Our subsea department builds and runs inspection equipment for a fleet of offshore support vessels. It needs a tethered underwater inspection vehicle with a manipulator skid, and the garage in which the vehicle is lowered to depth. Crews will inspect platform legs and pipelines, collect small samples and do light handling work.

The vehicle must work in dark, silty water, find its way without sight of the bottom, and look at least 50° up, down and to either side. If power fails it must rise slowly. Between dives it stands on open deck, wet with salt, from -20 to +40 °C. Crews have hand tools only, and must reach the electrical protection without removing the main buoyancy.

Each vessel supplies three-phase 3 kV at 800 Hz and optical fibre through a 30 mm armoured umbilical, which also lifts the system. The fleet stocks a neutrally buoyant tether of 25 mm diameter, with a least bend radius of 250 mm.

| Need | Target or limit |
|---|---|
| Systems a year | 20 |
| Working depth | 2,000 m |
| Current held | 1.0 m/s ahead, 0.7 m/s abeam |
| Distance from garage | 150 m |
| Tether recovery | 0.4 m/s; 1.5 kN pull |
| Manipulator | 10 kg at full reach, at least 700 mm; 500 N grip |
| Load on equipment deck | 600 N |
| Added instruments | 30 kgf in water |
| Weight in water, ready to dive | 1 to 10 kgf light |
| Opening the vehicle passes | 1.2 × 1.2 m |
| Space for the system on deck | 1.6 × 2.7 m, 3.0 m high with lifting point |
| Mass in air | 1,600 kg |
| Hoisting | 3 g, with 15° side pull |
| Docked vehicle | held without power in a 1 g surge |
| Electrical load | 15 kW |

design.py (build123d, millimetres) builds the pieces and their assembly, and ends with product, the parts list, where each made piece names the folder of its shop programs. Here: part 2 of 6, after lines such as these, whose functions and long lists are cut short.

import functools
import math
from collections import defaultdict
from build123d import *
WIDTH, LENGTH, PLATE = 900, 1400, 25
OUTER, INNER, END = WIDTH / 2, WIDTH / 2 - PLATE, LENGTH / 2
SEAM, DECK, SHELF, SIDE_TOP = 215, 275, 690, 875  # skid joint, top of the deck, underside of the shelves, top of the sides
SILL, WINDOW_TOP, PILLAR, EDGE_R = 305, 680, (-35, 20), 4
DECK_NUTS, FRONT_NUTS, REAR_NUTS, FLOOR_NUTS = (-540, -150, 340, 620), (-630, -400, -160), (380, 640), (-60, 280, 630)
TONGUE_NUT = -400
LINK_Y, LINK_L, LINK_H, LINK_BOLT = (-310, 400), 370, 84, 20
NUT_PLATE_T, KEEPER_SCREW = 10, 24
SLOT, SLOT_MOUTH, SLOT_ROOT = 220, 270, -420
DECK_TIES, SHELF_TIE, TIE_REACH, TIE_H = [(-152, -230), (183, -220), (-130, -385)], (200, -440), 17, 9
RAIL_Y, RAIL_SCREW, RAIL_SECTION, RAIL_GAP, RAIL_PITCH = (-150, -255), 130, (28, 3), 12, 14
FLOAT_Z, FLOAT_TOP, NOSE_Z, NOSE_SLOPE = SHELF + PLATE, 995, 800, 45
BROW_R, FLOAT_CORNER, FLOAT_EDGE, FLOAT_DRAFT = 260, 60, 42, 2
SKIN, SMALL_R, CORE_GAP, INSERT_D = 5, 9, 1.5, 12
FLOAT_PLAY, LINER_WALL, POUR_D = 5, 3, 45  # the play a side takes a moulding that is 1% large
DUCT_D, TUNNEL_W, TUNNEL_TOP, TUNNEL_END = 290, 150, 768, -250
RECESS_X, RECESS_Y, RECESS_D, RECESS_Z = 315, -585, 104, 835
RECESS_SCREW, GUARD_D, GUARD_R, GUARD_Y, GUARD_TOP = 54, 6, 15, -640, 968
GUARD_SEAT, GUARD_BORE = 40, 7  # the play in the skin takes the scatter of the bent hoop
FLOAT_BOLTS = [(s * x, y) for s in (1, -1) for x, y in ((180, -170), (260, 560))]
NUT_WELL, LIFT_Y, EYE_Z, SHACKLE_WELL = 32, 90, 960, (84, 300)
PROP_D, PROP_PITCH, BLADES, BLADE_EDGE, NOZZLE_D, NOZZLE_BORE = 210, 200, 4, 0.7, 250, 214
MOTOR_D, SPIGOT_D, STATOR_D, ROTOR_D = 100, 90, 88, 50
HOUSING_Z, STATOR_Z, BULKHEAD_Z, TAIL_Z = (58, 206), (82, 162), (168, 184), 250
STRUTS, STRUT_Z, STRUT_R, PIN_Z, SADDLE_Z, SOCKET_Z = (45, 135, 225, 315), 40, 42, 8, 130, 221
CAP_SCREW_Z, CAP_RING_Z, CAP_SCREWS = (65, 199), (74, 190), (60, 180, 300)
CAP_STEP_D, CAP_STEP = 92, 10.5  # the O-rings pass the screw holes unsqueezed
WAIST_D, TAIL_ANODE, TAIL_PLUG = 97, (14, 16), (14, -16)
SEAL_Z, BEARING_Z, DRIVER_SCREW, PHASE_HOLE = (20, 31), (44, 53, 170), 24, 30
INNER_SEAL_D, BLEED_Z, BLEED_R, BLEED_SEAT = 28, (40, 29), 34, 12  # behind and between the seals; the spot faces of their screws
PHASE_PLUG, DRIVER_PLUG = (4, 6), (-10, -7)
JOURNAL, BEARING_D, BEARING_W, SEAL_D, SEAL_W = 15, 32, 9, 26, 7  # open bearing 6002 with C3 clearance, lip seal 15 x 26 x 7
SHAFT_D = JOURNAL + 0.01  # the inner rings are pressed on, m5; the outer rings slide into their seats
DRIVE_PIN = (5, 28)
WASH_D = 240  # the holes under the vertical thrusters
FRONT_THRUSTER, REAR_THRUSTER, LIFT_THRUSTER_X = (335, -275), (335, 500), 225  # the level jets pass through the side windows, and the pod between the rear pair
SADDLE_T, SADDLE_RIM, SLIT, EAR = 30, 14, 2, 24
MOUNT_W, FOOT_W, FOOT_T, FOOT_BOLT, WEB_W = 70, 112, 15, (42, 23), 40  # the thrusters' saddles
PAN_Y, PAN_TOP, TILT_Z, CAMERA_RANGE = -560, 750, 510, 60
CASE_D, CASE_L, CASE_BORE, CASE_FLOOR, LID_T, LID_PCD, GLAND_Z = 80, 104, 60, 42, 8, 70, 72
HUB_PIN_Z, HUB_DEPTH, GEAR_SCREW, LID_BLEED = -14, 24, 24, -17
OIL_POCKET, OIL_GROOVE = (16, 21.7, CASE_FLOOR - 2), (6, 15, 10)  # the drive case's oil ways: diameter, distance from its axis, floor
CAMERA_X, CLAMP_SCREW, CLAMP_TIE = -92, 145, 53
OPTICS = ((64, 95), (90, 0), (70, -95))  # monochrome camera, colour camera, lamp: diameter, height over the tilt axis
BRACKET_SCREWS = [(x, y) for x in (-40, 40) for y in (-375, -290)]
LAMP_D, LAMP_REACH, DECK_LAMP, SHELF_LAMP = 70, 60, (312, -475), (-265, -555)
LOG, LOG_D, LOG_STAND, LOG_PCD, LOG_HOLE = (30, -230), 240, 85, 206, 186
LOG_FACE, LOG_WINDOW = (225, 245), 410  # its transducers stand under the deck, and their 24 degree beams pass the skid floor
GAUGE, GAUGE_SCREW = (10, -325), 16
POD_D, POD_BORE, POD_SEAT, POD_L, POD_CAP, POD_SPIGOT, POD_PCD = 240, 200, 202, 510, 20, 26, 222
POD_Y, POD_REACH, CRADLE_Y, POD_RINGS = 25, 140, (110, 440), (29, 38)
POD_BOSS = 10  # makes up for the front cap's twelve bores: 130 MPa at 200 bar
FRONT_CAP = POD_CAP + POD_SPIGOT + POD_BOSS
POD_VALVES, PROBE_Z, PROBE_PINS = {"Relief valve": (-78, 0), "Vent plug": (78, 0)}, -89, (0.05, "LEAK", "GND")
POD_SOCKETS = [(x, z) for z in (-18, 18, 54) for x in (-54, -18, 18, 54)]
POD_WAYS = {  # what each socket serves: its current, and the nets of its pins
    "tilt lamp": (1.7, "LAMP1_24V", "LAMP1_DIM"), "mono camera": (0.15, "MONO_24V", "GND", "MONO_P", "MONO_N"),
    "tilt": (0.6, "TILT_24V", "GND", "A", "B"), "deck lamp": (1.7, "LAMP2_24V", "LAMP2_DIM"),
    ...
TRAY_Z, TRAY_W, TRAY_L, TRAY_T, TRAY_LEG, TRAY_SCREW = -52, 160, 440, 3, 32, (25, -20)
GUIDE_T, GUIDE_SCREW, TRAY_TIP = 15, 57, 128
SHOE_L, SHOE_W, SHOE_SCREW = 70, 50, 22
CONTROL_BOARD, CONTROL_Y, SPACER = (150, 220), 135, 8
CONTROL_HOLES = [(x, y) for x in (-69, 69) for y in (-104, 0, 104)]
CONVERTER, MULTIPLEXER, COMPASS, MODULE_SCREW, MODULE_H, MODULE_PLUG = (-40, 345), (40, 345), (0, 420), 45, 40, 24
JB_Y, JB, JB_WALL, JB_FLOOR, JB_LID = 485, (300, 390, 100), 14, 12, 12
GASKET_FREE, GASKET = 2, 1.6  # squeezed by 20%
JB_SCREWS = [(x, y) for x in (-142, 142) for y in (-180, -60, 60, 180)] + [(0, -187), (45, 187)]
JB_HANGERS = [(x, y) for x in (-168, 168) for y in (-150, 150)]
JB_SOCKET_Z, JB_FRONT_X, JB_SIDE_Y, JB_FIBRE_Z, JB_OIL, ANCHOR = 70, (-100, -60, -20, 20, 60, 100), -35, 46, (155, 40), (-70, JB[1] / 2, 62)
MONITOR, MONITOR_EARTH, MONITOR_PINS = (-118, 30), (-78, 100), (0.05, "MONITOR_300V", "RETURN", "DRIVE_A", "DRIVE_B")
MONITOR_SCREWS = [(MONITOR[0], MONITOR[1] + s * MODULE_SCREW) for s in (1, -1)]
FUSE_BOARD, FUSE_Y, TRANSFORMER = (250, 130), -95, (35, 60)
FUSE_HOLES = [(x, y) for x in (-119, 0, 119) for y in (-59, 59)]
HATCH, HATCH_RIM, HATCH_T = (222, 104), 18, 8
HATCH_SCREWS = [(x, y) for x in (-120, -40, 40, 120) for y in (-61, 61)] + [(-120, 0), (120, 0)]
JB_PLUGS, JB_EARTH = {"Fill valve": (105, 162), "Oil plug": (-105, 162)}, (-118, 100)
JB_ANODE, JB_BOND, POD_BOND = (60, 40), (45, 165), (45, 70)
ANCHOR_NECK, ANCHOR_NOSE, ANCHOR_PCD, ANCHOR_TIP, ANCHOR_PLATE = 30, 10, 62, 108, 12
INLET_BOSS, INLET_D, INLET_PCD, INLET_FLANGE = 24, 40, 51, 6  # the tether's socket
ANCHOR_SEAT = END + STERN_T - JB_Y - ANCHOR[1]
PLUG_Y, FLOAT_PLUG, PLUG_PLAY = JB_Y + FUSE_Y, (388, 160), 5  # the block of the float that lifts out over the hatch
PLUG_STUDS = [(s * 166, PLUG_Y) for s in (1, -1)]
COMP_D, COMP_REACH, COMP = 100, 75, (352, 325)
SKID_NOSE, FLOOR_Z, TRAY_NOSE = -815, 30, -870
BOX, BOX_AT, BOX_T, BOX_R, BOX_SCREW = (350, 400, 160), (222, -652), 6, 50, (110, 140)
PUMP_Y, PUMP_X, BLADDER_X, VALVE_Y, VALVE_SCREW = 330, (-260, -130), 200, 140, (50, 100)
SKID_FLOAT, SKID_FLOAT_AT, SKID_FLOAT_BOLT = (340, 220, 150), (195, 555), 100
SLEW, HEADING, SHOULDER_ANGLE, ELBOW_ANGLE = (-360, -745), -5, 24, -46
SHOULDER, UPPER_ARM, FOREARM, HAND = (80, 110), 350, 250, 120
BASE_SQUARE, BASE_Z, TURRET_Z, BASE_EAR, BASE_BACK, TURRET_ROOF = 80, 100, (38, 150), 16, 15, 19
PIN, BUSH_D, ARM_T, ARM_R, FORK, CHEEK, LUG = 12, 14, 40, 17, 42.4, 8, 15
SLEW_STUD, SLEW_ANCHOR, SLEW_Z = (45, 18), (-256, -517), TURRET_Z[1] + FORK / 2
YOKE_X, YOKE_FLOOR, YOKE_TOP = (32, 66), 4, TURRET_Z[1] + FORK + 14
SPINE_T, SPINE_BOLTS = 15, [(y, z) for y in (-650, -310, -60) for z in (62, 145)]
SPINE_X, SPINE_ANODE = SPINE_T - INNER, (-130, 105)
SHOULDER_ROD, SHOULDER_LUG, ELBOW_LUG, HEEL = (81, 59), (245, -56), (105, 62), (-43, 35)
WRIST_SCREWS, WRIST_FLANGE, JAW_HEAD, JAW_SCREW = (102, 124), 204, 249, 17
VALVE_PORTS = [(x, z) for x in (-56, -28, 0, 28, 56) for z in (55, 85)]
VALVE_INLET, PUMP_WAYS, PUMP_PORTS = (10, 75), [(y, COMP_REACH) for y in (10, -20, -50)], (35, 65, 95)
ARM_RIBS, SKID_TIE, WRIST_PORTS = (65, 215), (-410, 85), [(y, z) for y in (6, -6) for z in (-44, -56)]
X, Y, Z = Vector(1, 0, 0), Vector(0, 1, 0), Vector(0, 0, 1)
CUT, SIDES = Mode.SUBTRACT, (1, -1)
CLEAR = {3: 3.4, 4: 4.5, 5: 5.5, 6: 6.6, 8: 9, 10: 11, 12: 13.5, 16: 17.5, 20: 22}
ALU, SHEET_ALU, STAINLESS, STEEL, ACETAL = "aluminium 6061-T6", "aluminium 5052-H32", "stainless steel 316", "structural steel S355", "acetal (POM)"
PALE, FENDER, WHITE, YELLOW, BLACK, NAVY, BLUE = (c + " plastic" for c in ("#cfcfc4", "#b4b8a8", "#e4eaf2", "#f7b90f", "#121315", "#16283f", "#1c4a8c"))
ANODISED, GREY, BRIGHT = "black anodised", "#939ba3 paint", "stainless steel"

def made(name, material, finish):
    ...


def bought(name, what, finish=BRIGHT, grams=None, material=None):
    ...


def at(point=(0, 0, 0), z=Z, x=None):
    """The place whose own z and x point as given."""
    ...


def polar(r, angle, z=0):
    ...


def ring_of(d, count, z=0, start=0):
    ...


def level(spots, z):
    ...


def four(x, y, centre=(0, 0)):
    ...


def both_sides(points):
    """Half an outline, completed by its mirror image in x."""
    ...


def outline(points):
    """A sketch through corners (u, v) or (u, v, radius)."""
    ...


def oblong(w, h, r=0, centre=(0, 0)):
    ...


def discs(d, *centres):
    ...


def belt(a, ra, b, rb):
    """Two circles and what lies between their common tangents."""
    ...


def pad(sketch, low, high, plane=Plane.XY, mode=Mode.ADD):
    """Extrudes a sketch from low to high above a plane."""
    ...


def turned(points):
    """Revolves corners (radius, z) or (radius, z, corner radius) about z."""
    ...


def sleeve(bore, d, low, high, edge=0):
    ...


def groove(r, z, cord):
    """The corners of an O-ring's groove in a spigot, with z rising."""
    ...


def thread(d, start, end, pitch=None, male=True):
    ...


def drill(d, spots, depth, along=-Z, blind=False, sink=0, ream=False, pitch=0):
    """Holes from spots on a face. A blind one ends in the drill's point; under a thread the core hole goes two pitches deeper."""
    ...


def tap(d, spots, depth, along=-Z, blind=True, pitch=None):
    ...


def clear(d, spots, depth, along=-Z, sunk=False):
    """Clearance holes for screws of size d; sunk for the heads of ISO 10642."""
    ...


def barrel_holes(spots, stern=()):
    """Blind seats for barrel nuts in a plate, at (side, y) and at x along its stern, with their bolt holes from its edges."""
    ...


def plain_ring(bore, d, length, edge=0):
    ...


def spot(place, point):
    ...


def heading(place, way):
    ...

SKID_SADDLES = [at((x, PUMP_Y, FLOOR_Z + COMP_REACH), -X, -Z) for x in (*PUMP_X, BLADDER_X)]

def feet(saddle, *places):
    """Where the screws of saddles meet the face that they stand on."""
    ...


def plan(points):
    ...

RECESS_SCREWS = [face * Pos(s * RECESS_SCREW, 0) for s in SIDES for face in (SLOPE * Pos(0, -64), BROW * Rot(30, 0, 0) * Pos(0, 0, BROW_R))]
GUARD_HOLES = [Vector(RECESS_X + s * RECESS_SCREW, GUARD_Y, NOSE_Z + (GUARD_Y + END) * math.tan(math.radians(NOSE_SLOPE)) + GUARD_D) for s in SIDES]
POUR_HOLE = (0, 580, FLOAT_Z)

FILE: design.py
LINERS = {"Stud liner": (14, FLOAT_TOP - NUT_WELL, FLOAT_BOLTS), "Sonar liner": (24, RECESS_Z, [(RECESS_X, RECESS_Y)])}  # bore, top, places


@functools.cache
def float_body(inset):
    """The float's outside, or what lies a distance inside it."""
    side, end, low, top = INNER - FLOAT_PLAY - inset, END - inset, FLOAT_Z + inset, FLOAT_TOP - inset
    rise = math.tan(math.radians(NOSE_SLOPE))
    nose = NOSE_Z - inset / math.cos(math.radians(NOSE_SLOPE))
    corner = FLOAT_CORNER - inset
    with BuildPart() as p:
        lobes = both_sides([(SLOT / 2 - 5 + inset, SLOT_ROOT + inset, 22 + inset), (SLOT_MOUTH / 2 + inset, -end, corner), (side, -end, corner), (side, end, corner + 30)])
        extrude(Plane.XY.offset(low) * outline(lobes), amount=320, taper=FLOAT_DRAFT)
        brow = [(-END - 40, nose - 40 * rise), (-END + (top - nose) / rise, top, BROW_R - inset), (END + 40, top), (END + 40, 1100), (-END - 40, 1100)]
        pad(outline(brow), -OUTER, OUTER, Plane.YZ, CUT)
        crown = [f for f in p.faces() if f.normal_at().Z > 0.3]
        rim = [e for f in crown for e in f.edges() if sum(e.is_same(o) for g in crown for o in g.edges()) == 1]
        fillet(rim, FLOAT_EDGE - inset)
        tunnel = Solid.extrude_taper((Plane.XY.offset(SHELF) * oblong(TUNNEL_W + 2 * inset, 400 + 2 * inset, 16 + inset, (0, TUNNEL_END - 200))).face(), (0, 0, TUNNEL_TOP + inset - SHELF), FLOAT_DRAFT)
        add(tunnel.fillet(6 + inset, tunnel.edges().group_by(Axis.Z)[-1]), mode=CUT)
        for (w, l), y in ((SHACKLE_WELL, LIFT_Y), ([size + 2 * PLUG_PLAY for size in FLOAT_PLUG], PLUG_Y)):
            well = oblong(w + 2 * inset, l + 2 * inset, 30 + inset, (0, y))
            add(Solid.extrude_taper((Plane.XY.offset(SHELF) * well).face(), (0, 0, 400), -1), mode=CUT)
        wells = [((s * LIFT_THRUSTER_X, LIFT_Y), DUCT_D, SHELF) for s in SIDES]
        wells += [((s * RECESS_X, RECESS_Y), RECESS_D, RECESS_Z) for s in SIDES] + [(q, 64, FLOAT_TOP - NUT_WELL) for q in FLOAT_BOLTS]
        for centre, d, floor in wells:
            r, flare = d / 2 + inset, (1100 - floor) * math.tan(math.radians(1))
            section = Plane.XZ * outline([(0, floor - inset), (r, floor - inset, 4 + inset), (r + flare, 1100), (0, 1100)])
            add(Pos(*centre) * Solid.revolve(section.face(), 360, Axis.Z), mode=CUT)
        normals = defaultdict(list)
        for face in p.faces():
            for edge in face.edges():
                normals[edge].append(face.normal_at(edge @ 0.5))
        fillet([edge for edge, n in normals.items() if n[0].dot(n[-1]) < 0.99], SMALL_R - inset)
    return p.part


@made("Float skin", "HDPE", YELLOW)
def make_float_skin():
    outside, inside = float_body(0), float_body(SKIN)
    with BuildPart() as p:
        add(outside)
        add(inside, mode=CUT)
        for bore, top, spots in LINERS.values():
            drill(bore + 2 * LINER_WALL + 0.1, level(spots, top), SKIN + 1)
            drill(bore + 2 * LINER_WALL + 0.1, level(spots, FLOAT_Z), SKIN + 1, Z)
        drill(POUR_D, [POUR_HOLE], SKIN + 1, Z)
        for place in RECESS_SCREWS:
            drill(INSERT_D, [place.position], SKIN + 1, heading(place, -Z))
        drill(GUARD_BORE, GUARD_HOLES, 4 * SKIN)
    return p.part


def liner(name):
    """Set through the skin before it is filled, it forms a bore in the foam."""
    bore, top, _ = LINERS[name]
    return plain_ring(bore, bore + 2 * LINER_WALL, top - FLOAT_Z)


@made("Stud liner", "PVC", "grey plastic")
def make_stud_liner():
    return liner("Stud liner")


@made("Sonar liner", "PVC", "grey plastic")
def make_sonar_liner():
    return liner("Sonar liner")


# The skin is packed with dry macrospheres (60% at 300 kg/m3). Microsphere resin (40% at 600 kg/m3) is poured between them in 50 mm lifts, which cure cool.
@bought("Float core", "syntactic foam of epoxy resin, glass microspheres and 10 mm macrospheres, poured, 2000 m grade, 420 kg/m3", "white plastic", 85000, "epoxy resin")
def make_float_core():
    inside = float_body(SKIN + CORE_GAP)
    with BuildPart() as p:
        add(inside)
        for bore, _, spots in LINERS.values():
            pad(discs(bore + 2 * LINER_WALL + 0.1, *spots), SHELF, FLOAT_TOP, mode=CUT)
        for place in RECESS_SCREWS:
            drill(INSERT_D, [place.position], 20, heading(place, -Z), blind=True)
        drill(GUARD_D + 0.1, GUARD_HOLES, GUARD_SEAT, blind=True)  # the foam is poured round the guard's legs, and bonds them
    return p.part


@bought("Float plug", "syntactic buoyancy block 388 x 160 x 280, 2000 m grade", YELLOW, 6550, "resin")
def make_float_plug():  # two nuts free it, and the float stays on
    height = FLOAT_TOP - FLOAT_Z
    with BuildPart() as p:
        pad(oblong(*FLOAT_PLUG, 25, (0, PLUG_Y)), 0, height)
        for x, y in PLUG_STUDS:  # open to the ends, as finger holds
            pad(belt((x, y), 26, (1.5 * x, y), 26), height - NUT_WELL, height, mode=CUT)
        clear(12, level(PLUG_STUDS, height - NUT_WELL), height - NUT_WELL)
    return p.part


@bought("Float insert", "bonded threaded insert M6, 12 x 18, A4", material=STAINLESS)
def make_float_insert():
    with BuildPart() as p:
        sleeve(0, INSERT_D - 0.1, -18, 0)
        tap(6, [(0, 0, 0)], 18, blind=False)
    return p.part


@made("Sonar guard", STAINLESS, BRIGHT)
def make_sonar_guard():
    """A hoop of rod before the sonar, which lifts out behind it."""
    tips = [q - Z * GUARD_SEAT for q in GUARD_HOLES]
    with BuildPart() as p:
        with BuildLine():
            FilletPolyline(tips[0], *((q.X, q.Y, GUARD_TOP) for q in tips), tips[1], radius=GUARD_R)
        with BuildSketch(Plane(tips[0])):
            Circle(GUARD_D / 2)
        sweep()
    return p.part


# ================================================================ thruster
THRUSTER_MOTOR = "frameless brushless motor 88 x 80, 300 V 1.5 kW, 9.5 N m at 1500 rpm"


@made("Thruster housing", ALU, ANODISED)
def make_thruster_housing():
    (front, back), r, seat, step = HOUSING_Z, MOTOR_D / 2, SPIGOT_D / 2, CAP_STEP_D / 2
    bearing, waist = BEARING_Z[2] + BEARING_W + 0.2, [SADDLE_Z + s * (MOUNT_W / 2 + 0.2) for s in (-1, 1)]
    mouth = [(step + 0.5, 0), (step, 0.5), (step, CAP_STEP), (seat, CAP_STEP + 2.5)]
    with BuildPart() as p:
        turned([(r, front), (r, waist[0]), *((WAIST_D / 2, z) for z in waist), (r, waist[1]), (r, back), *((u, back - z) for u, z in mouth), (seat, BULKHEAD_Z[1]), (13, BULKHEAD_Z[1]), (13, bearing),
                (BEARING_D / 2, bearing), (BEARING_D / 2, BULKHEAD_Z[0] + 1), (BEARING_D / 2 + 0.6, BULKHEAD_Z[0]), (41, BULKHEAD_Z[0]), (41, STATOR_Z[1]),
                (STATOR_D / 2 + 0.03, STATOR_Z[1]), (STATOR_D / 2 + 0.03, front + 23), (seat, front + 21), *((u, front + z) for u, z in reversed(mouth))])
        for angle in CAP_SCREWS:
            clear(4, [polar(r, angle, z) for z in CAP_SCREW_Z], 6, polar(-1, angle), sunk=True)
        tap(3, [(s * DRIVER_SCREW, 0, BULKHEAD_Z[1]) for s in SIDES], 8)
        drill(11, [(0, PHASE_HOLE, BULKHEAD_Z[1])], BULKHEAD_Z[1] - BULKHEAD_Z[0])
    return p.part


@made("Seal cap", ALU, ANODISED)
def make_seal_cap():
    """Oil goes in at the tail until it runs from the bleed hole behind the seals. The room between the seals is filled by its own hole.
    No air is shut in and both lips face the motor, so at any depth they bear only the bellows' 0.3 bar."""
    face, r, step, seat = HOUSING_Z[0], SPIGOT_D / 2 - 0.03, CAP_STEP_D / 2 - 0.03, BEARING_D / 2 + 0.015
    with BuildPart() as p:
        turned([(9, 16), (28, 16), (STRUT_R, 32), (STRUT_R, 48), (MOTOR_D / 2, face - 3), (MOTOR_D / 2, face), (step, face), (step, face + CAP_STEP - 1), (r, face + CAP_STEP),
                *groove(r, CAP_RING_Z[0], 2.5), (r, face + 19), (r - 0.6, face + 20), (seat + 0.6, face + 20), (seat, face + 19), (seat, BEARING_Z[0]),
                (INNER_SEAL_D / 2 + 0.4, BEARING_Z[0]), (INNER_SEAL_D / 2, BEARING_Z[0] - 1), (INNER_SEAL_D / 2, SEAL_Z[1]),
                (SEAL_D / 2 + 0.2, SEAL_Z[1]), (SEAL_D / 2, SEAL_Z[1] - 0.5), (SEAL_D / 2, SEAL_Z[0]), (9, SEAL_Z[0])])
        for s, z in zip(SIDES, BLEED_Z):
            pad(discs(BLEED_SEAT, (0, z)), *sorted((s * BLEED_R, s * MOTOR_D / 2)), Plane.YZ, CUT)
        for s, z in zip(SIDES, BLEED_Z):
            tap(5, [(s * BLEED_R, 0, z)], 8, X * -s)
            drill(2.5, [(s * BLEED_R, 0, z)], BLEED_R - SEAL_D / 2 + 1, X * -s)
        for angle in CAP_SCREWS:
            tap(4, [polar(step, angle, CAP_SCREW_Z[0])], 10, polar(-1, angle))
        for angle in STRUTS:
            tap(5, [polar(STRUT_R, angle, STRUT_Z)], 12, polar(-1, angle))
    return p.part


@made("Tail cap", ALU, ANODISED)
def make_tail_cap():
    face, r, step, flat = HOUSING_Z[1], SPIGOT_D / 2 - 0.03, CAP_STEP_D / 2 - 0.03, MOTOR_D / 2 - 2
    with BuildPart() as p:
        turned([(35, face - 20), (r - 0.6, face - 20), (r, face - 19), *groove(r, CAP_RING_Z[1], 2.5), (r, face - CAP_STEP), (step, face - CAP_STEP + 1), (step, face),
                (MOTOR_D / 2, face), (MOTOR_D / 2, TAIL_Z, 16), (0, TAIL_Z), (0, TAIL_Z - 12), (35, TAIL_Z - 12)])
        for s, d in zip(SIDES, (12, 16)):  # for the bellows and the socket
            pad(discs(24, (0, SOCKET_Z)), *sorted((s * flat, s * MOTOR_D / 2)), Plane.YZ, CUT)
            tap(d, [(s * flat, 0, SOCKET_Z)], 14.5, X * -s, blind=False, pitch=1.5)
        tap(12, [(*TAIL_PLUG, TAIL_Z)], 12, blind=False, pitch=1.5)
        tap(5, [(*TAIL_ANODE, TAIL_Z)], 7.5)
        for angle in CAP_SCREWS:
            tap(4, [polar(step, angle, CAP_SCREW_Z[1])], 7.2, polar(-1, angle))
    return p.part


@made("Thruster shaft", STAINLESS, BRIGHT)
def make_thruster_shaft():
    r, shoulder, tail = SHAFT_D / 2, BEARING_Z[1] + BEARING_W, BEARING_Z[2]
    with BuildPart() as p:
        turned([(0, -20), (5.5, -20), (6, -19.5), (6, 14.5), (r - 0.6, 14.5), (r, 16), (r, shoulder), (10, shoulder), (10, STATOR_Z[0] - 3), (12, STATOR_Z[0] - 3), (12, STATOR_Z[0]),
                (9.98, STATOR_Z[0]), (9.98, tail - 1), (9.5, tail), (r, tail), (r, tail + 11), (r - 0.6, tail + 12), (0, tail + 12)])
        tap(5, [(0, 0, -20)], 12, Z)
        drill(6.1, [(0, 0, tail + 12)], 3, blind=True)
        drill(DRIVE_PIN[0], [(6, 0, PIN_Z)], 12, -X, ream=True)
    return p.part


@made("Nozzle", "PA6", NAVY)
def make_nozzle():
    r, bore = NOZZLE_D / 2, NOZZLE_BORE / 2
    with BuildPart() as p:
        turned([(bore + 3, -42), (r - 9, -42), (r, 26), (r, 58, 5), (bore + 6, 58, 5), (bore, 47), (bore, -26)])
        for angle in STRUTS:
            clear(5, [polar(r, angle, STRUT_Z)], r - bore + 1, polar(-1, angle), sunk=True)
    return p.part


@made("Nozzle rod", ALU, ANODISED)
def make_nozzle_rod():
    with BuildPart() as p:
        length = NOZZLE_BORE / 2 - STRUT_R - 0.1
        sleeve(0, 10, 0, length, 0.5)
        tap(5, [(0, 0, length)], 14)
        tap(5, [(0, 0, 0)], 14, Z)
    return p.part


@made("Propeller", "PA12", BLACK)
def make_propeller():
    """Symmetric sections give the same thrust both ways. Sintered rather than milled on five axes"""
    with BuildPart() as blade:
        for r, chord, thick in ((20, 38, 16), (50, 52, 11), (80, 72, 7), (PROP_D / 2 + 1, 78, 4.5)):  # 6 MPa at the root at rated thrust
            angle = math.atan(PROP_PITCH / (2 * math.pi * r))
            with BuildSketch(Plane((r, 0, -3), x_dir=(0, math.cos(angle), math.sin(angle)), z_dir=X)):
                with BuildLine():
                    for s in SIDES:
                        u, v = s * (chord / 2 - BLADE_EDGE), s * BLADE_EDGE
                        ThreePointArc((u, v), (0, s * thick / 2), (-u, v))
                        ThreePointArc((-u, v), (-u - v, 0), (-u, -v))
                make_face()
        loft()
        revolve(Plane.YZ * oblong(40, 80, 0, (PROP_D / 2 + 20, 0)), Axis.Z, mode=CUT)
    with BuildPart() as p:
        turned([(9.5, -38), (14, -38), (28, -23, 10), (28, 14), (6.6, 14), (6.1, 13.5), (6.1, -20), (9.5, -20)])
        with PolarLocations(0, BLADES, 45):
            add(blade.part)
        bed = DRIVE_PIN[0] / 2 + 0.05
        pad(belt((0, PIN_Z), bed, (0, PIN_Z + 10), bed), -DRIVE_PIN[1] / 2 - 0.5, DRIVE_PIN[1] / 2 + 0.5, Plane.YZ, CUT)
    return p.part


@bought("Thruster stator", THRUSTER_MOTOR, "copper", 2200)
def make_thruster_stator():
    return plain_ring(ROTOR_D + 2, STATOR_D, STATOR_Z[1] - STATOR_Z[0], 0.5)


@bought("Thruster rotor", THRUSTER_MOTOR, "steel", 980)
def make_thruster_rotor():
    return plain_ring(20, ROTOR_D, STATOR_Z[1] - STATOR_Z[0], 0.5)


@bought("Thruster driver", "potted brushless driver 300 V 8 A with Hall angle sensor, RS-485, 2.5 s watchdog", "green plastic", 110)
def make_thruster_driver():
    with BuildPart() as p:
        pad(oblong(58, 30, 8), 0, 14)
        pad(oblong(12.1, 5.9, 0, PHASE_PLUG), 8, 14, mode=CUT)
        pad(oblong(7.3, 7.3, 0, DRIVER_PLUG), 8, 14, mode=CUT)
        clear(3, [(s * DRIVER_SCREW, 0, 14) for s in SIDES], 14)
    return p.part


# ================================================================ camera unit: pan and tilt share one drive
GEARMOTOR = "servo gearmotor 24 V 10 W, planetary reducer 100:1, 10 N m, potentiometer, RS-485"


@made("Drive case", ALU, ANODISED)
def make_drive_case():
    """Two oil ways pass under the gearmotor's flange and round the bearings to the seal. The drive is filled on its side: oil enters by the lower, air leaves by the upper."""
    r, bore = CASE_D / 2, CASE_BORE / 2
    with BuildPart() as p:
        turned([(9, 0), (r - 1, 0), (r, 1), (r, CASE_L), (bore + 0.7, CASE_L), (bore, CASE_L - 1.5), (bore, CASE_FLOOR), (BEARING_D / 2 + 0.6, CASE_FLOOR), (BEARING_D / 2, CASE_FLOOR - 1),
                (BEARING_D / 2, 11), (SEAL_D / 2 + 0.4, 11), (SEAL_D / 2, 9.5), (SEAL_D / 2, 3), (9, 3)])
        for d, x, floor in (OIL_POCKET, OIL_GROOVE):
            pad(discs(d, (x, 0), (-x, 0)), floor, CASE_FLOOR, mode=CUT)
        pad(discs(20, (0, GLAND_Z)), -r, 1.5 - r, Plane.YZ, CUT)
        pad(discs(20, (0, GLAND_Z)), -r, 1.5 - r, Plane.XZ, CUT)
        pad(discs(20, (0, GLAND_Z)), r - 1.5, r, Plane.XZ, CUT)
        for inward in (X, -Y, Y):  # gland, bellows, fill valve
            tap(12, [inward * (1.5 - r) + Z * GLAND_Z], 10, inward, blind=False, pitch=1.5)
        tap(4, ring_of(LID_PCD, 4, CASE_L, 45), 12)
        tap(4, [(0, s * GEAR_SCREW, CASE_FLOOR) for s in SIDES], 10)
    return p.part


@made("Drive lid", ALU, ANODISED)
def make_drive_lid():
    r = CASE_BORE / 2 - 0.03
    with BuildPart() as p:
        turned([(0, -10), (r - 0.6, -10), (r, -9), *groove(r, -5, 2.5), (r, 0), (CASE_D / 2, 0), (CASE_D / 2, LID_T - 0.5), (CASE_D / 2 - 0.5, LID_T), (0, LID_T)])
        clear(4, ring_of(LID_PCD, 4, LID_T, 45), LID_T)
        tap(5, [(0, 0, LID_T)], 9)
        tap(5, [(LID_BLEED, 0, LID_T)], 8)
        drill(2.5, [(LID_BLEED, 0, LID_T)], LID_T + 10)
    return p.part


@made("Drive shaft", STAINLESS, BRIGHT)
def make_drive_shaft():
    r, tip = SHAFT_D / 2, 1 - HUB_DEPTH
    with BuildPart() as p:
        turned([(0, tip), (r - 0.6, tip), (r, tip + 1.5), (r, 29), (10, 29), (10, 39), (0, 39)])
        pad(oblong(24, 5.1), 33, 39, mode=CUT)  # slot for the gearmotor's tang
        drill(DRIVE_PIN[0], [(r, 0, HUB_PIN_Z)], SHAFT_D, -X, ream=True)
    return p.part


@bought("Gearmotor", GEARMOTOR, "steel", 330)
def make_gearmotor():
    with BuildPart() as p:
        turned([(13, 29.1), (15.9, 29.1), (15.9, CASE_FLOOR), (29, CASE_FLOOR), (29, CASE_FLOOR + 4), (19, CASE_FLOOR + 4), (19, 92), (0, 92), (0, 52), (6.05, 52), (6.05, CASE_FLOOR), (13, CASE_FLOOR)])
        clear(4, [(0, s * GEAR_SCREW, CASE_FLOOR + 4) for s in SIDES], 4)
    return p.part


@bought("Gearmotor output", GEARMOTOR, "steel", 13)
def make_gearmotor_output():
    with BuildPart() as p:
        pad(discs(12), 39.1, 51.9)
        pad(oblong(10, 5), 33.5, 39.1)
    return p.part


NECK = PAN_TOP - LID_T - CASE_L - 1 - TILT_Z


@made("Pan neck", ACETAL, BLACK)
def make_pan_neck():
    """A slit collar round the tilt drive, pinned to the pan shaft."""
    r, t = CASE_D / 2, SADDLE_T / 2
    with BuildPart() as p:
        with BuildSketch(Plane.XY.offset(-t)) as shape:
            Circle(r + SADDLE_RIM)
            with Locations(((NECK - r - 32) / 2, 0)):
                Rectangle(NECK + r + 32, 2 * EAR)
            fillet([v for v in shape.vertices() if abs(math.hypot(v.X, v.Y) - r - SADDLE_RIM) < 0.01], 6)
            Circle(r, mode=CUT)
            with Locations((-r - 10, 0)):
                Rectangle(60, SLIT, mode=CUT)
        extrude(amount=SADDLE_T)
        clear(6, [(-r - 23, EAR, 0)], EAR - SLIT / 2, -Y)
        tap(6, [(-r - 23, -EAR, 0)], EAR - SLIT / 2, Y, blind=False)
        drill(JOURNAL, [(NECK, 0, 0)], HUB_DEPTH, -X, blind=True)
        drill(DRIVE_PIN[0], [(NECK + 1 + HUB_PIN_Z, 0, t)], SADDLE_T)
    return p.part


def camera_clamp(back):
    """Half of the split clamp, with the bores on x = 0, and a back that reaches to x = back."""
    end = CLAMP_SCREW + 9
    pad(outline([(0.5, -end), (20, -end), (20, 18 - end, 6), (48, -120, 15), (48, -42, 6), (back, -26, 10), (back, 26, 10), (48, 42, 6), (48, 120, 15), (20, end - 18, 6), (20, end), (0.5, end)]), -SADDLE_T / 2, SADDLE_T / 2)
    for d, y in OPTICS:
        pad(discs(d, (0, y)), -SADDLE_T / 2, SADDLE_T / 2, mode=CUT)


@made("Camera carrier", ACETAL, BLACK)
def make_camera_carrier():
    back = -CAMERA_X - SADDLE_T / 2 - 1
    with BuildPart() as p:
        camera_clamp(back)
        tap(6, [(0.5, s * CLAMP_SCREW, 0) for s in SIDES], 19.5, X, blind=False)
        tap(5, [(0.5, s * CLAMP_TIE, 0) for s in SIDES], 14, X)
        drill(JOURNAL, [(back, 0, 0)], HUB_DEPTH, -X, blind=True)
        drill(DRIVE_PIN[0], [(back + 1 + HUB_PIN_Z, 0, SADDLE_T / 2)], SADDLE_T)
    return p.part


@made("Camera strap", ACETAL, BLACK)
def make_camera_strap():
    with BuildPart() as p:
        camera_clamp(58)
        clear(6, [(20, s * CLAMP_SCREW, 0) for s in SIDES], 19.5, -X)
        clear(5, [(48, s * CLAMP_TIE, 0) for s in SIDES], 47.5, -X)
    return p.part


@made("Camera bracket", ALU, ANODISED)
def make_camera_bracket():
    with BuildPart() as p:
        pad(outline(both_sides([(80, PAN_Y - 45, 25), (80, SLOT_ROOT - 50, 20), (58, SLOT_ROOT - 15, 20), (58, -272, 8)])), 0, 8)
        pad(discs(46, (0, PAN_Y)), 0, 8, mode=CUT)  # round the pan drive's anode and bleed screw
        clear(4, [Vector(0, PAN_Y) + q for q in ring_of(LID_PCD, 4, 8, 45)], 8)
        clear(8, level(BRACKET_SCREWS, 8), 8, sunk=True)
    return p.part


@made("Bracket block", ACETAL, BLACK)
def make_bracket_block():
    with BuildPart() as p:
        pad(oblong(116, 122, 8, (0, -333)), 0, PAN_TOP - FLOAT_Z)
        clear(8, level(BRACKET_SCREWS, PAN_TOP - FLOAT_Z), PAN_TOP - FLOAT_Z)
    return p.part


def optic(d, front, back):
    """A pressure housing along z with a bezel round its port at the front and a socket behind."""
    r = d / 2
    with BuildPart() as p:
        turned([(0, front + 8), (r - 7, front + 8), (r - 7, front), (r - 1, front), (r + 1, front + 2), (r + 1, front + 22), (r, front + 23), (r, back, 6), (7, back), (7, back + 8), (0, back + 8)])
    return p.part


def port(d):
    with BuildPart() as p:
        with BuildSketch(Plane.XZ):
            with BuildLine():
                Polyline((0, -4), (0, 8), (d / 2 - 7, 8), (d / 2 - 7, 3))
                TangentArc((0, -4), (d / 2 - 7, 3), tangent=(1, 0))
            make_face()
        revolve(axis=Axis.Z)
    return p.part


COLOUR_CAMERA, MONO_CAMERA, LAMP = "subsea colour zoom camera 24 V 6 W, 3000 m", "subsea low-light camera 24 V 3 W, 3000 m", "subsea LED lamp 24 V 40 W, 3000 m"
FRONTS, OPTIC_BACK = (-80, -100, -60), 24  # port of the monochrome camera, the colour camera and the lamp; their backs


@bought("Mono camera", MONO_CAMERA, ANODISED, 700)
def make_mono_camera():
    return optic(OPTICS[0][0], FRONTS[0], OPTIC_BACK)


@bought("Mono camera port", MONO_CAMERA, "#4a4d52 plastic", 50, "glass")
def make_mono_camera_port():
    return port(OPTICS[0][0])


@bought("Colour camera", COLOUR_CAMERA, ANODISED, 1500)
def make_colour_camera():
    return optic(OPTICS[1][0], FRONTS[1], OPTIC_BACK)


@bought("Colour camera port", COLOUR_CAMERA, "#4d4448 plastic", 100, "glass")
def make_colour_camera_port():
    return port(OPTICS[1][0])


@bought("Lamp", LAMP, ANODISED, 600)
def make_lamp():
    return optic(LAMP_D, FRONTS[2], OPTIC_BACK)


@bought("Lamp port", LAMP, "#a9b8c8 plastic", 60, "glass")
def make_lamp_port():
    return port(LAMP_D)


@bought("Doppler log", "Doppler velocity log and altimeter 24 V 8 W, 3000 m", BLUE, 9500)
def make_doppler_log():
    low, high = (z - DECK - LOG_STAND for z in LOG_FACE)
    with BuildPart() as p:
        turned([(0, low), (45, low), (90, high), (90, 0), (LOG_D / 2, 0, 4), (LOG_D / 2, 100, 8), (7, 100), (7, 108), (0, 108)])
        tap(6, ring_of(LOG_PCD, 3, 0, 30), 14, Z)
    return p.part


@made("Log stand", ACETAL, BLACK)
def make_log_stand():
    with BuildPart() as p:
        sleeve(LOG_HOLE, 226, 0, LOG_STAND, 1)
        clear(6, ring_of(LOG_PCD, 3, LOG_STAND, 30), LOG_STAND / 2 + 1)
        clear(6, ring_of(LOG_PCD, 3, 0, 30), LOG_STAND / 2 + 1, Z)
    return p.part


@bought("Depth gauge", "depth and temperature sensor 24 V 1 W, 300 bar, RS-485", "#f0d65a plastic", 750)
def make_depth_gauge():
    with BuildPart() as p:
        turned([(0, -205), (28, -205, 6), (28, -132, 6), (16, -130), (16, -16), (24, -14), (24, 0), (0, 0)])
        pad(discs(14, (0, -60)), -24, 0, Plane.XZ)
        tap(6, [(0, s * GAUGE_SCREW, 0) for s in SIDES], 12, blind=False)
    return p.part


@bought("Sonar", "scanning sonar head 24 V 12 W, 3000 m, RS-485, on an M20 stem", "#1f4f7a plastic", 1500)
def make_sonar():
    stem = SHELF - 32 - RECESS_Z
    with BuildPart() as p:
        turned([(0, stem), (10, stem), (10, 0), (44, 0), (49, 6), *groove(49, 80, 1.5), (49, 102, 14), (0, 102)])  # the seam of its cap
        thread(20, (0, 0, stem), (0, 0, stem + 45))
    return p.part


# ================================================================ pod and junction box
@made("Pod tube", ALU, ANODISED)
def make_pod_tube():
    r, seat, bore = POD_D / 2, POD_SEAT / 2, POD_BORE / 2
    with BuildPart() as p:
        mouth = [(bore, POD_SPIGOT + 4), (seat, POD_SPIGOT + 2), (seat, 2.5), (seat + 1, 0), (r - 1, 0), (r, 1)]
        turned([*mouth, *((u, POD_L - z) for u, z in reversed(mouth))])
        tap(6, ring_of(POD_PCD, 6), 27, Z)  # the screws still hold by 8 when the inner O-ring has left its seat
        tap(6, ring_of(POD_PCD, 6, POD_L), 27)
    return p.part


def pod_cap(boss=0):
    """Outer face on z = 0; the spigot fits H8/f7 and carries two O-rings."""
    r, end = POD_SEAT / 2 - 0.04, POD_CAP + POD_SPIGOT
    step = [(97, end), (97, end + boss - 1), (96, end + boss)] if boss else []
    turned([(0, 0), (POD_D / 2 - 2, 0), (POD_D / 2, 2), (POD_D / 2, POD_CAP), (r, POD_CAP), *(q for z in POD_RINGS for q in groove(r, z, 2.5)), (r, end - 1.5), (r - 0.8, end), *step, (0, end + boss)])
    clear(6, ring_of(POD_PCD, 6), POD_CAP, Z)


@made("Pod front cap", ALU, ANODISED)
def make_pod_front_cap():
    with BuildPart() as p:
        pod_cap(POD_BOSS)
        for name, (x, z) in zip(POD_WAYS, POD_SOCKETS):
            tap(16 if name == "feed" else 12, [(-x, z, 0)], 13, Z, pitch=1.5)
        drill(10.5, level(POD_SOCKETS, 0), FRONT_CAP, Z)
        tap(6, [(s * TRAY_SCREW[0], TRAY_Z + TRAY_SCREW[1], FRONT_CAP) for s in SIDES], 15)
        tap(3, [(0, PROBE_Z, FRONT_CAP)], 6.5)
    return p.part


@made("Pod rear cap", ALU, ANODISED)
def make_pod_rear_cap():
    with BuildPart() as p:
        pod_cap()
        tap(8, [(0, s * 50, 0) for s in SIDES], 17, Z)
        tap(5, [(*POD_BOND, 0)], 8, Z)
        tap(12, level(POD_VALVES.values(), 0), 13, Z, pitch=1.5)
        drill(6, level(POD_VALVES.values(), 0), POD_CAP + POD_SPIGOT, Z)
    return p.part


MODULE_SCREWS = [(x, y + s * MODULE_SCREW) for x, y in (CONVERTER, MULTIPLEXER) for s in SIDES] + [(COMPASS[0] + s * MODULE_SCREW, COMPASS[1]) for s in SIDES]
GUIDE_SCREWS = [(s * GUIDE_SCREW, TRAY_L - GUIDE_T / 2) for s in SIDES]
SHOE_SCREWS = [(CONVERTER[0], CONVERTER[1] + s * SHOE_SCREW) for s in SIDES]


def tray_plan(start):
    return outline(both_sides([(40, start), (40, 18, 3), (TRAY_W / 2, 18, 3), (TRAY_W / 2, TRAY_L - 40, 6), (TRAY_TIP / 2, TRAY_L - 20, 6), (TRAY_TIP / 2, TRAY_L, 3)]))

@made("Pod tray", SHEET_ALU, "aluminium")
def make_pod_tray():
    """Top face on z = 0; its leg is screwed to the front cap at y = 0."""
    t = TRAY_T
    with BuildPart() as p:
        pad(outline([(0, -TRAY_LEG), (0, 0, 3 * t), (TRAY_L, 0), (TRAY_L, -t), (t, -t, 2 * t), (t, -TRAY_LEG)]), -TRAY_W / 2, TRAY_W / 2, Plane.YZ)
        pad(tray_plan(0), -TRAY_LEG, 0, mode=Mode.INTERSECT)
        clear(6, [(s * TRAY_SCREW[0], 0, TRAY_SCREW[1]) for s in SIDES], t, Y)
        tap(3, level([(x, CONTROL_Y + y) for x, y in CONTROL_HOLES] + MODULE_SCREWS, 0), t, blind=False)
        clear(4, level(GUIDE_SCREWS + SHOE_SCREWS, 0), t, sunk=True)
    return p.part


@made("Tray guide", ACETAL, BLACK)
def make_tray_guide():
    """A ring on the tray's free end. It slides in the bore, and keeps all metal off the O-rings' seat."""
    r, ledge = POD_BORE / 2, TRAY_Z - TRAY_T
    with BuildPart() as p:
        pad(discs(POD_BORE - 0.3), -GUIDE_T / 2, GUIDE_T / 2)
        with BuildSketch() as window:
            Circle(r - 10)
            add(oblong(POD_BORE, r, 0, (0, ledge - r / 2)), mode=CUT)
            fillet([v for v in window.vertices() if v.Y < ledge + 1], 7)
        extrude(amount=GUIDE_T / 2, both=True, mode=CUT)
        tap(4, [(x, ledge, 0) for x, _ in GUIDE_SCREWS], 15, -Y)
    return p.part


@made("Heat shoe", ALU, "aluminium")
def make_heat_shoe():
    """Under the converter, 0.3 off the hull: its 20 W cross the gap at 2.7 K/W, beside the tray's way to the cap."""
    ledge = TRAY_Z - TRAY_T
    with BuildPart() as p:
        pad(discs(POD_BORE - 0.6), -SHOE_L / 2, SHOE_L / 2)
        pad(oblong(SHOE_W, 60, 0, (CONVERTER[0], ledge - 30)), -SHOE_L / 2, SHOE_L / 2, mode=Mode.INTERSECT)
        tap(4, [(CONVERTER[0], ledge, s * SHOE_SCREW) for s in SIDES], 15, -Y)
    return p.part


def bare_board(size, holes):
    with BuildPart() as p:
        pad(oblong(*size), 0, 1.6)
        pad(discs(3.2, *holes), 0, 1.6, mode=CUT)
    return p.part


@made("Control board", "FR4", "green")
def make_control_board():
    return bare_board(CONTROL_BOARD, CONTROL_HOLES)


@made("Fuse board", "FR4", "green")
def make_fuse_board():
    return bare_board(FUSE_BOARD, FUSE_HOLES)


@bought("Board spacer", "nylon spacer 3.2 x 6 x 8", "white plastic", material="PA6")
def make_board_spacer():
    return plain_ring(3.2, 6, SPACER)


def shroud(w, h, centre, floor, depth):
    """The socket for a plug of w x h."""
    pad(oblong(w + 2.4, h + 2.4, 0, centre), floor, floor + depth)
    pad(oblong(w + 0.4, h + 0.4, 0, centre), floor, floor + depth, mode=CUT)


def module(width, *sockets):
    """A cased unit on a base plate with a screw at each end, and sockets (w, h, y) on top."""
    with BuildPart() as p:
        pad(oblong(width, 2 * MODULE_SCREW + 12, 3), 0, 3)
        pad(oblong(width, 2 * MODULE_SCREW - 14, 3), 3, MODULE_H - 10)
        for w, h, y in sockets:
            shroud(w, h, (0, y), MODULE_H - 10, 10)
        clear(3, [(0, s * MODULE_SCREW, 3) for s in SIDES], 3)
    return p.part


@bought("Converter", "isolated DC converter 300 V to 24 V 300 W", "aluminium", 380)
def make_converter():
    return module(62, (6.9, 6.9, MODULE_PLUG), (10.2, 5.2, -MODULE_PLUG))


@bought("Multiplexer", "fibre multiplexer, 3 video and 2 serial channels, 24 V 5 W", "blue paint", 220)
def make_multiplexer():
    return module(62, (6, 9, MODULE_PLUG), (27.3, 5.7, -MODULE_PLUG))


@bought("Compass", "heading, pitch and roll sensor 24 V 1 W, RS-485", "orange plastic", 70)
def make_compass():
    return module(30, (12.3, 5.7, 0))


@bought("Leak probe", "leak probe with two electrodes in a sponge tip, 5 V, screw-on", "blue plastic", 2)
def make_leak_probe():
    """Its tip lies 1 above the lowest line of the pod."""
    with BuildPart() as p:
        pad(oblong(16, 14, 2, (0, -3)), 0, 3)
        clear(3, [(0, 0, 3)], 3)
    return p.part


@made("Junction box", ALU, ANODISED)
def make_junction_box():
    """Its oil is its own, and is pumped in through the floor. The two compensators are charged to 1.1 of their 1.6 l; a dive asks 0.3."""
    (w, l, h), wall = JB, JB_WALL
    with BuildPart() as p:
        pad(oblong(w, l, 12), 0, h)
        pad(oblong(w - 2 * wall, l - 2 * wall, 16), JB_FLOOR, h, mode=CUT)
        tap(6, level(JB_SCREWS, h), 14)
        tap(3, level([(x, FUSE_Y + y) for x, y in FUSE_HOLES] + MONITOR_SCREWS, JB_FLOOR), 7.5)
        tap(5, level([*four(70, 70, TRANSFORMER), JB_EARTH, MONITOR_EARTH], JB_FLOOR), 7.5)
        tap(12, level(JB_PLUGS.values(), 0), JB_FLOOR, Z, blind=False, pitch=1.5)
        tap(16, [(x, -l / 2, JB_SOCKET_Z) for x in JB_FRONT_X], wall, Y, blind=False, pitch=1.5)
        for s in SIDES:
            tap(16, [(s * w / 2, JB_SIDE_Y, JB_SOCKET_Z)], wall, X * -s, blind=False, pitch=1.5)
            tap(12, [(s * w / 2, *JB_OIL)], wall, X * -s, blind=False, pitch=1.5)
            tap(5, [(s * w / 2, *JB_ANODE)], 9, X * -s)
        tap(5, [(*JB_BOND, 0)], 7.5, Z)
        tap(12, [(0, -l / 2, JB_FIBRE_Z)], wall, Y, blind=False, pitch=1.5)
        drill(INLET_BOSS, [ANCHOR], wall, -Y, ream=True)
        tap(5, [spot(at(ANCHOR, Y), q) for q in ring_of(INLET_PCD, 4, 0, 45)], 9.3, -Y)
    return p.part


@made("Junction lid", ALU, ANODISED)
def make_junction_lid():
    with BuildPart() as p:
        pad(oblong(JB[0] + 66, JB[1], 12), 0, JB_LID)
        pad(oblong(*HATCH, 12, (0, FUSE_Y)), 0, JB_LID, mode=CUT)
        clear(6, level(JB_SCREWS, JB_LID), JB_LID, sunk=True)
        tap(8, level(JB_HANGERS, JB_LID), JB_LID, blind=False)
        clear(12, [(x, FUSE_Y, JB_LID) for x, _ in PLUG_STUDS], JB_LID)
        tap(5, [(x, FUSE_Y + y, JB_LID) for x, y in HATCH_SCREWS], 7.8)
    return p.part


def gasket(outside, window, screw, spots):
    with BuildPart() as p:
        pad(outside, 0, GASKET_FREE)
        pad(window, 0, GASKET_FREE, mode=CUT)
        pad(discs(CLEAR[screw], *spots), 0, GASKET_FREE, mode=CUT)
    return p.part


def hatch_plan(room=0, centre=(0, 0)):
    return oblong(*(side + 2 * (HATCH_RIM + room) for side in HATCH), 9 + room, centre)


@made("Junction gasket", "rubber NBR", "black rubber")
def make_junction_gasket():
    return gasket(oblong(JB[0], JB[1], 12), oblong(JB[0] - 2 * JB_WALL - 2, JB[1] - 2 * JB_WALL - 2, 16), 6, JB_SCREWS)


@made("Hatch gasket", "rubber NBR", "black rubber")
def make_hatch_gasket():
    return gasket(hatch_plan(), oblong(*HATCH, 12), 5, HATCH_SCREWS)


@made("Fuse hatch", ALU, ANODISED)
def make_fuse_hatch():
    """Lies under the float plug, and opens on the fuses once the compensators are uncoupled. Its bleed hole is the highest point of the oil."""
    with BuildPart() as p:
        pad(hatch_plan(), 0, HATCH_T)
        clear(5, level(HATCH_SCREWS, HATCH_T), HATCH_T)
        tap(5, [(0, 0, HATCH_T)], HATCH_T, blind=False)
    return p.part


@bought("Transformer", "oil-cooled transformer-rectifier, 3 kV 800 Hz three-phase to 300 V DC 11 kW", "copper", 11500)
def make_transformer():
    with BuildPart() as p:
        pad(oblong(160, 160, 10), 0, 4)
        turned([(0, 4), (80, 4), (80, 82, 12), (0, 82)])
        clear(5, level(four(70, 70), 4), 4)
    return p.part


@bought("Earth monitor", "potted pressure-tolerant insulation monitor for unearthed 300 V DC, 3 W, RS-485, alarm at 100 kohm, trip at 30", "grey plastic", 130)
def make_earth_monitor():
    """Measures both poles of the bus against the box, which is earthed and lies in the sea."""
    return module(30)


@bought("Tether anchor", "flanged tether termination with aramid grip, bend limiter and keyed plug, 25 mm cable, 3 x 3.6 kV, earth and fibre, 300 bar", BLACK, 1300, STAINLESS)
def make_tether_anchor():
    """Its flange takes the pull; its neck is the plug, which draws out once the flange's four screws are undone."""
    r, seat = ANCHOR_NECK / 2 - 0.02, ANCHOR_SEAT
    with BuildPart() as p:
        turned([(0, ANCHOR_NOSE), (r - 0.8, ANCHOR_NOSE), (r, ANCHOR_NOSE + 1.5), (r, seat), (40, seat), (40, seat + 10), (23, seat + 10), (23, seat + 22), (15, ANCHOR_TIP), (0, ANCHOR_TIP)])
        clear(8, ring_of(ANCHOR_PCD, 4, seat + 10, 45), 10)
    return p.part


@bought("Tether socket", "flanged subsea bulkhead socket with O-rings and 3.6/6 kV tail, 3 x 3.6 kV 10 A, earth and fibre, 300 bar", grams=300, material=STAINLESS)
def make_tether_socket():
    """Keeps the oil in while the tether is off."""
    r, bore, mouth = INLET_BOSS / 2 - 0.02, ANCHOR_NECK / 2, ANCHOR_SEAT - 2
    with BuildPart() as p:
        turned([(0, -JB_WALL), (r - 0.8, -JB_WALL), (r, 1.5 - JB_WALL), (r, 0), (31, 0), (31, INLET_FLANGE), (INLET_D / 2, INLET_FLANGE), (INLET_D / 2, mouth),
                (bore + 0.8, mouth), (bore, mouth - 1.5), (bore, ANCHOR_NOSE), (0, ANCHOR_NOSE)])
        clear(5, ring_of(INLET_PCD, 4, INLET_FLANGE, 45), INLET_FLANGE)
    return p.part


@bought("Compensator", "oil compensator 0.8 l with spring, rolling diaphragm and sight window", "#c8681a plastic", 2100)
def make_compensator():
    r = COMP_D / 2
    with BuildPart() as p:
        turned([(0, -70), (r, -70, 14), (r, 60), (r + 5, 60), (r + 5, 80), (r, 80), (r, 150, 14), (5, 150), (5, 164), (0, 164)])
    return p.part


@bought("Tie mount", "screw-on cable tie saddle, M5", BLACK, material="PA6")
def make_tie_mount():
    """The bundle lies along y on its bridge."""
    with BuildPart() as p:
        pad(oblong(34, 14, 3, (10, 0)), 0, 4)
        pad(oblong(16, 14, 0, (TIE_REACH, 0)), 4, TIE_H)
        pad(oblong(16, 7, 0, (TIE_REACH, 0)), 3, 6, mode=CUT)
        clear(5, [(0, 0, 4)], 4)
    return p.part


@made("Cable rail", SHEET_ALU, ANODISED)
def make_cable_rail():
    """Each cable is tied to a bridge between two slots."""
    width, t = RAIL_SECTION
    with BuildPart() as p:
        with BuildSketch():
            RectangleRounded(2 * RAIL_SCREW + 20, width, 5)
            with GridLocations(RAIL_PITCH, 0, 17, 1):
                SlotOverall(14, 6, rotation=90, mode=CUT)
        extrude(amount=t)
        clear(5, [(s * RAIL_SCREW, 0, t) for s in SIDES], t)
    return p.part


@bought("Rail spacer", "nylon spacer 5.3 x 12 x 12", BLACK, material="PA6")
def make_rail_spacer():
    return plain_ring(5.3, 12, RAIL_GAP)


# ================================================================ skid
BASE_BOLTS = four(BASE_SQUARE / 2, BASE_SQUARE / 2, (SLEW[1], BASE_Z))
ANCHOR_BOLTS = [(SLEW_ANCHOR[1] + y, SLEW_Z) for y in (5, 135)]


def skid_side(nuts, outside):
    """Drawn flat like the side plate; outside is the z of the face that the screws enter."""
    inward = -Z if outside else Z
    pad(outline([(SKID_NOSE, 0, 70), (SKID_NOSE, SEAM - 8, 60), (-600, SEAM), (END, SEAM, 50), (END, 0, 40)]), 0, PLATE)
    fillet(edges().filter_by(Plane.XY), EDGE_R)
    clear(10, [(y, FLOOR_Z - PLATE / 2, outside) for y in nuts], PLATE, inward, sunk=True)
    clear(12, [(y, SEAM - LINK_BOLT, PLATE) for y in LINK_Y], PLATE)
    tap(6, [(y + s * KEEPER_SCREW, SEAM - LINK_BOLT, PLATE - outside) for y in LINK_Y for s in SIDES], 17, -inward)


@made("Port skid side", "PP", PALE)
def make_port_skid_side():
    with BuildPart() as p:
        skid_side((*FLOOR_NUTS, TONGUE_NUT), PLATE)
    return p.part


@made("Starboard skid side", "PP", PALE)
def make_starboard_skid_side():
    with BuildPart() as p:
        skid_side(FLOOR_NUTS, 0)
        clear(10, level(SPINE_BOLTS, 0), PLATE, Z, sunk=True)
    return p.part


@made("Arm spine", ALU, ANODISED)
def make_arm_spine():  # closes the slew cylinder's 3.9 kN in metal, and carries the arm back to the floor
    with BuildPart() as p:
        pad(outline([(-798, 20, 15), (-500, 20), (-120, 40), (-20, 40, 15), (-20, 172, 15), (-340, 172), (-365, 184), (-798, 184, 15)]), 0, SPINE_T)
        clear(8, level(BASE_BOLTS + ANCHOR_BOLTS, 0), SPINE_T, Z, sunk=True)
        tap(10, level(SPINE_BOLTS, 0), SPINE_T, Z, blind=False)
        tap(5, [(*SKID_TIE, SPINE_T)], SPINE_T, blind=False)
        tap(8, [(*SPINE_ANODE, SPINE_T)], SPINE_T, blind=False)
    return p.part


SKID_FLOAT_BOLTS = [(a * SKID_FLOAT_AT[0] + b * SKID_FLOAT_BOLT, SKID_FLOAT_AT[1]) for a in SIDES for b in SIDES]


@made("Skid floor", "PP", PALE)
def make_skid_floor():
    with BuildPart() as p:
        pad(outline([(-INNER, 680), (-INNER, -100), (25, -100), (25, TRAY_NOSE, 60), (INNER - 8, TRAY_NOSE, 60), (INNER - 8, -560, 20), (INNER, -520), (INNER, 680)]), 0, PLATE)
        pad(discs(LOG_WINDOW, LOG), 0, PLATE, mode=CUT)
        pad(discs(WASH_D, *[(s * LIFT_THRUSTER_X, LIFT_Y) for s in SIDES]), 0, PLATE, mode=CUT)
        barrel_holes([(s, y) for s in SIDES for y in FLOOR_NUTS] + [(1, TONGUE_NUT)])
        clear(8, level(plan(feet("Bottle saddle", *SKID_SADDLES)) + four(*VALVE_SCREW, (0, VALVE_Y)) + four(*BOX_SCREW, BOX_AT), 0), PLATE, Z, sunk=True)
        tap(12, level(SKID_FLOAT_BOLTS, PLATE), PLATE, blind=False)
    return p.part


@made("Box wall", "PP", BLACK)
def make_box_wall():
    """One strip, bent hot and welded at the back."""
    with BuildPart() as p:
        pad(oblong(BOX[0], BOX[1], BOX_R), BOX_T, BOX[2] - BOX_T)
        pad(oblong(BOX[0] - 2 * BOX_T, BOX[1] - 2 * BOX_T, BOX_R - BOX_T), 0, BOX[2], mode=CUT)
        pad(oblong(1, 4 * BOX_T, 0, (0, BOX[1] / 2)), 0, BOX[2], mode=CUT)
    return p.part


@made("Box bottom", "PP", BLACK)
def make_box_bottom():
    with BuildPart() as p:
        pad(oblong(BOX[0], BOX[1], BOX_R), 0, BOX_T)
        clear(8, level(four(*BOX_SCREW), BOX_T), BOX_T)
    return p.part


@made("Box rim", "PP", BLACK)
def make_box_rim():
    with BuildPart() as p:
        pad(oblong(BOX[0] + 16, BOX[1] + 16, BOX_R + 8), 0, BOX_T)
        pad(oblong(BOX[0] - 2 * BOX_T, BOX[1] - 2 * BOX_T, BOX_R - BOX_T), 0, BOX_T, mode=CUT)
    return p.part


@bought("Skid float", "syntactic buoyancy block 340 x 220 x 150, 2000 m grade", YELLOW, 4300, "resin")
def make_skid_float():
    with BuildPart() as p:
        pad(oblong(*SKID_FLOAT[:2], 20), 0, SKID_FLOAT[2])
        fillet(p.edges().group_by(Axis.Z)[-1], 10)
        clear(12, [(s * SKID_FLOAT_BOLT, 0, SKID_FLOAT[2]) for s in SIDES], SKID_FLOAT[2])
    return p.part


@bought("Power pack", "subsea hydraulic power pack 300 V 500 W, 80 bar 2.5 l/min, with filter and relief valve", ANODISED, 5200)
def make_power_pack():
    with BuildPart() as p:
        turned([(0, -60), (40, -60, 4), (40, -25), (COMP_D / 2, -25, 3), (COMP_D / 2, 190, 10), (0, 190)])
        pad(discs(12, *[(0, z) for z in PUMP_PORTS]), -62, 0, Plane.XZ)
    return p.part


@bought("Valve pack", "subsea valve pack, five 4/3 solenoid valves with pilot checks and meter-out flow regulators, 300 V supply, RS-485", ANODISED, 4800)
def make_valve_pack():  # regulators set to 0.5 l/min of a full bore (17 mm/s, 20 degrees/s) and 0.19 for the jaw (6.5 mm/s)
    with BuildPart() as p:
        pad(oblong(150, 240, 8), 0, 105)
        pad(discs(10, *VALVE_PORTS), 120, 132, Plane.XZ)
        pad(discs(16, VALVE_INLET), 75, 89, Plane.YZ)
        pad(discs(12, *PUMP_WAYS), -87, -75, Plane.YZ)
        tap(8, level(four(*VALVE_SCREW), 0), 22, Z)
    return p.part


# ================================================================ arm
VANE = "hydraulic vane actuator 180 deg, 8 N m at 80 bar, with two-way rotary feed"
JAW_RAM = "compact hydraulic cylinder 25/10 x 14, 80 bar, ported through its base"
SPAN = FORK + 2 * CHEEK
BASE_GAP = (TURRET_Z[0] - 1.2, TURRET_Z[1] + 1.2)
SLEW_GRIP = BASE_GAP[1] - BASE_GAP[0] + 2 * BASE_EAR


@made("Arm base", ALU, ANODISED)
def make_arm_base():
    """Round the slew axis, with its back on the arm spine."""
    back, low, high = SPINE_X - SLEW[0], BASE_GAP[0] - BASE_EAR, BASE_GAP[1] + BASE_EAR
    with BuildPart() as p:
        pad(outline([(back, -52), (back + BASE_BACK, -52), (back + BASE_BACK, -20, 11), (20, -20, 18), (20, 20, 18), (back + BASE_BACK, 30, 11), (back + BASE_BACK, 52), (back, 52)]), low, high)
        pad(oblong(100, 120, 0, (back + BASE_BACK + 50, 0)), *BASE_GAP, mode=CUT)
        drill(PIN, [(0, 0, high)], SLEW_GRIP, ream=True)
        tap(8, [(back, y - SLEW[1], z) for y, z in BASE_BOLTS], BASE_BACK, X, blind=False)
    return p.part


def turret_side():
    return outline([(-24, TURRET_Z[0]), (108, TURRET_Z[0], 16), (108, 130, 26), (YOKE_X[1], 130, 9), (YOKE_X[1], YOKE_TOP, 3), (YOKE_X[0], YOKE_TOP, 3), (YOKE_X[0], TURRET_Z[1], 8.5), (-24, TURRET_Z[1])])


def turret_plan():
    return outline([(-24, -SPAN / 2, 22), (120, -SPAN / 2), (120, SPAN / 2), (-24, SPAN / 2, 22)])


def turret_fork():
    return oblong(95, FORK, 12, (82.5, 0))


def turret_yoke(height=SLEW_Z):
    return oblong(68, FORK, 8.5, (SLEW_STUD[0] + 2, height))


@made("Arm turret", ALU, ANODISED)
def make_arm_turret():
    low, high = TURRET_Z
    with BuildPart() as p:
        pad(turret_side(), -SPAN / 2, SPAN / 2, Plane.XZ)
        pad(turret_plan(), low, YOKE_TOP, mode=Mode.INTERSECT)
        pad(turret_yoke(), -SPAN / 2, -YOKE_FLOOR, Plane.XZ, CUT)
        pad(turret_fork(), low, high - TURRET_ROOF, mode=CUT)
        drill(BUSH_D, [(0, 0, high)], high - low, ream=True)
        drill(PIN, [(s, -SPAN / 2, z) for s, z in (SHOULDER, SHOULDER_ROD)], SPAN, Y, ream=True)
        drill(PIN, [(*SLEW_STUD, YOKE_TOP)], YOKE_TOP - high + 13, blind=True, ream=True)
        drill(DRIVE_PIN[0], [(YOKE_X[1], SLEW_STUD[1], YOKE_TOP - 7)], YOKE_X[1] - YOKE_X[0], -X)
    return p.part


@made("Upper arm", ALU, ANODISED)
def make_upper_arm():
    """Along x from the shoulder, with a lug for each cylinder."""
    (a, b), (c, d), t = ELBOW_LUG, SHOULDER_LUG, ARM_T / 2
    with BuildPart() as p:
        pad(belt((0, 0), ARM_R, (UPPER_ARM, 0), ARM_R), -t, t)
        pad(outline([(a - 65, 0), (a - 65, ARM_R), (a - 45, ARM_R, 12), (a - 10, b + 13, 12), (a + 12, b + 13, 12), (a + 12, ARM_R, 9), (a + 24, ARM_R), (a + 24, 0)]), -LUG / 2, LUG / 2)
        pad(outline([(c + 65, 0), (c + 65, -ARM_R), (c + 45, -ARM_R, 12), (c + 10, d - 13, 12), (c - 12, d - 13, 12), (c - 12, -ARM_R, 9), (c - 24, -ARM_R), (c - 24, 0)]), -LUG / 2, LUG / 2)
        for low in (-t, LUG / 2):
            for start, end in ((ARM_RIBS[0] + 12, ARM_RIBS[1] - 12), (ARM_RIBS[1] + 12, UPPER_ARM - 30)):
                pad(oblong(end - start, 20, 9, ((start + end) / 2, 0)), low, low + t - LUG / 2, mode=CUT)
        drill(BUSH_D, [(0, 0, t), (UPPER_ARM, 0, t)], ARM_T, ream=True)
        drill(PIN, level((ELBOW_LUG, SHOULDER_LUG), LUG / 2), LUG, ream=True)
        tap(5, [(x, -10, -t) for x in ARM_RIBS], 14, Z)
    return p.part


@made("Forearm plate", STAINLESS, BRIGHT)
def make_forearm_plate():
    with BuildPart() as p:
        pad(belt((0, 0), ARM_R, (WRIST_SCREWS[1], 0), 12), 0, CHEEK)
        pad(belt((0, 0), ARM_R, HEEL, 13), 0, CHEEK)
        drill(PIN, level(((0, 0), HEEL), CHEEK), CHEEK, ream=True)
        clear(8, [(x, 0, CHEEK) for x in WRIST_SCREWS], CHEEK)
    return p.part
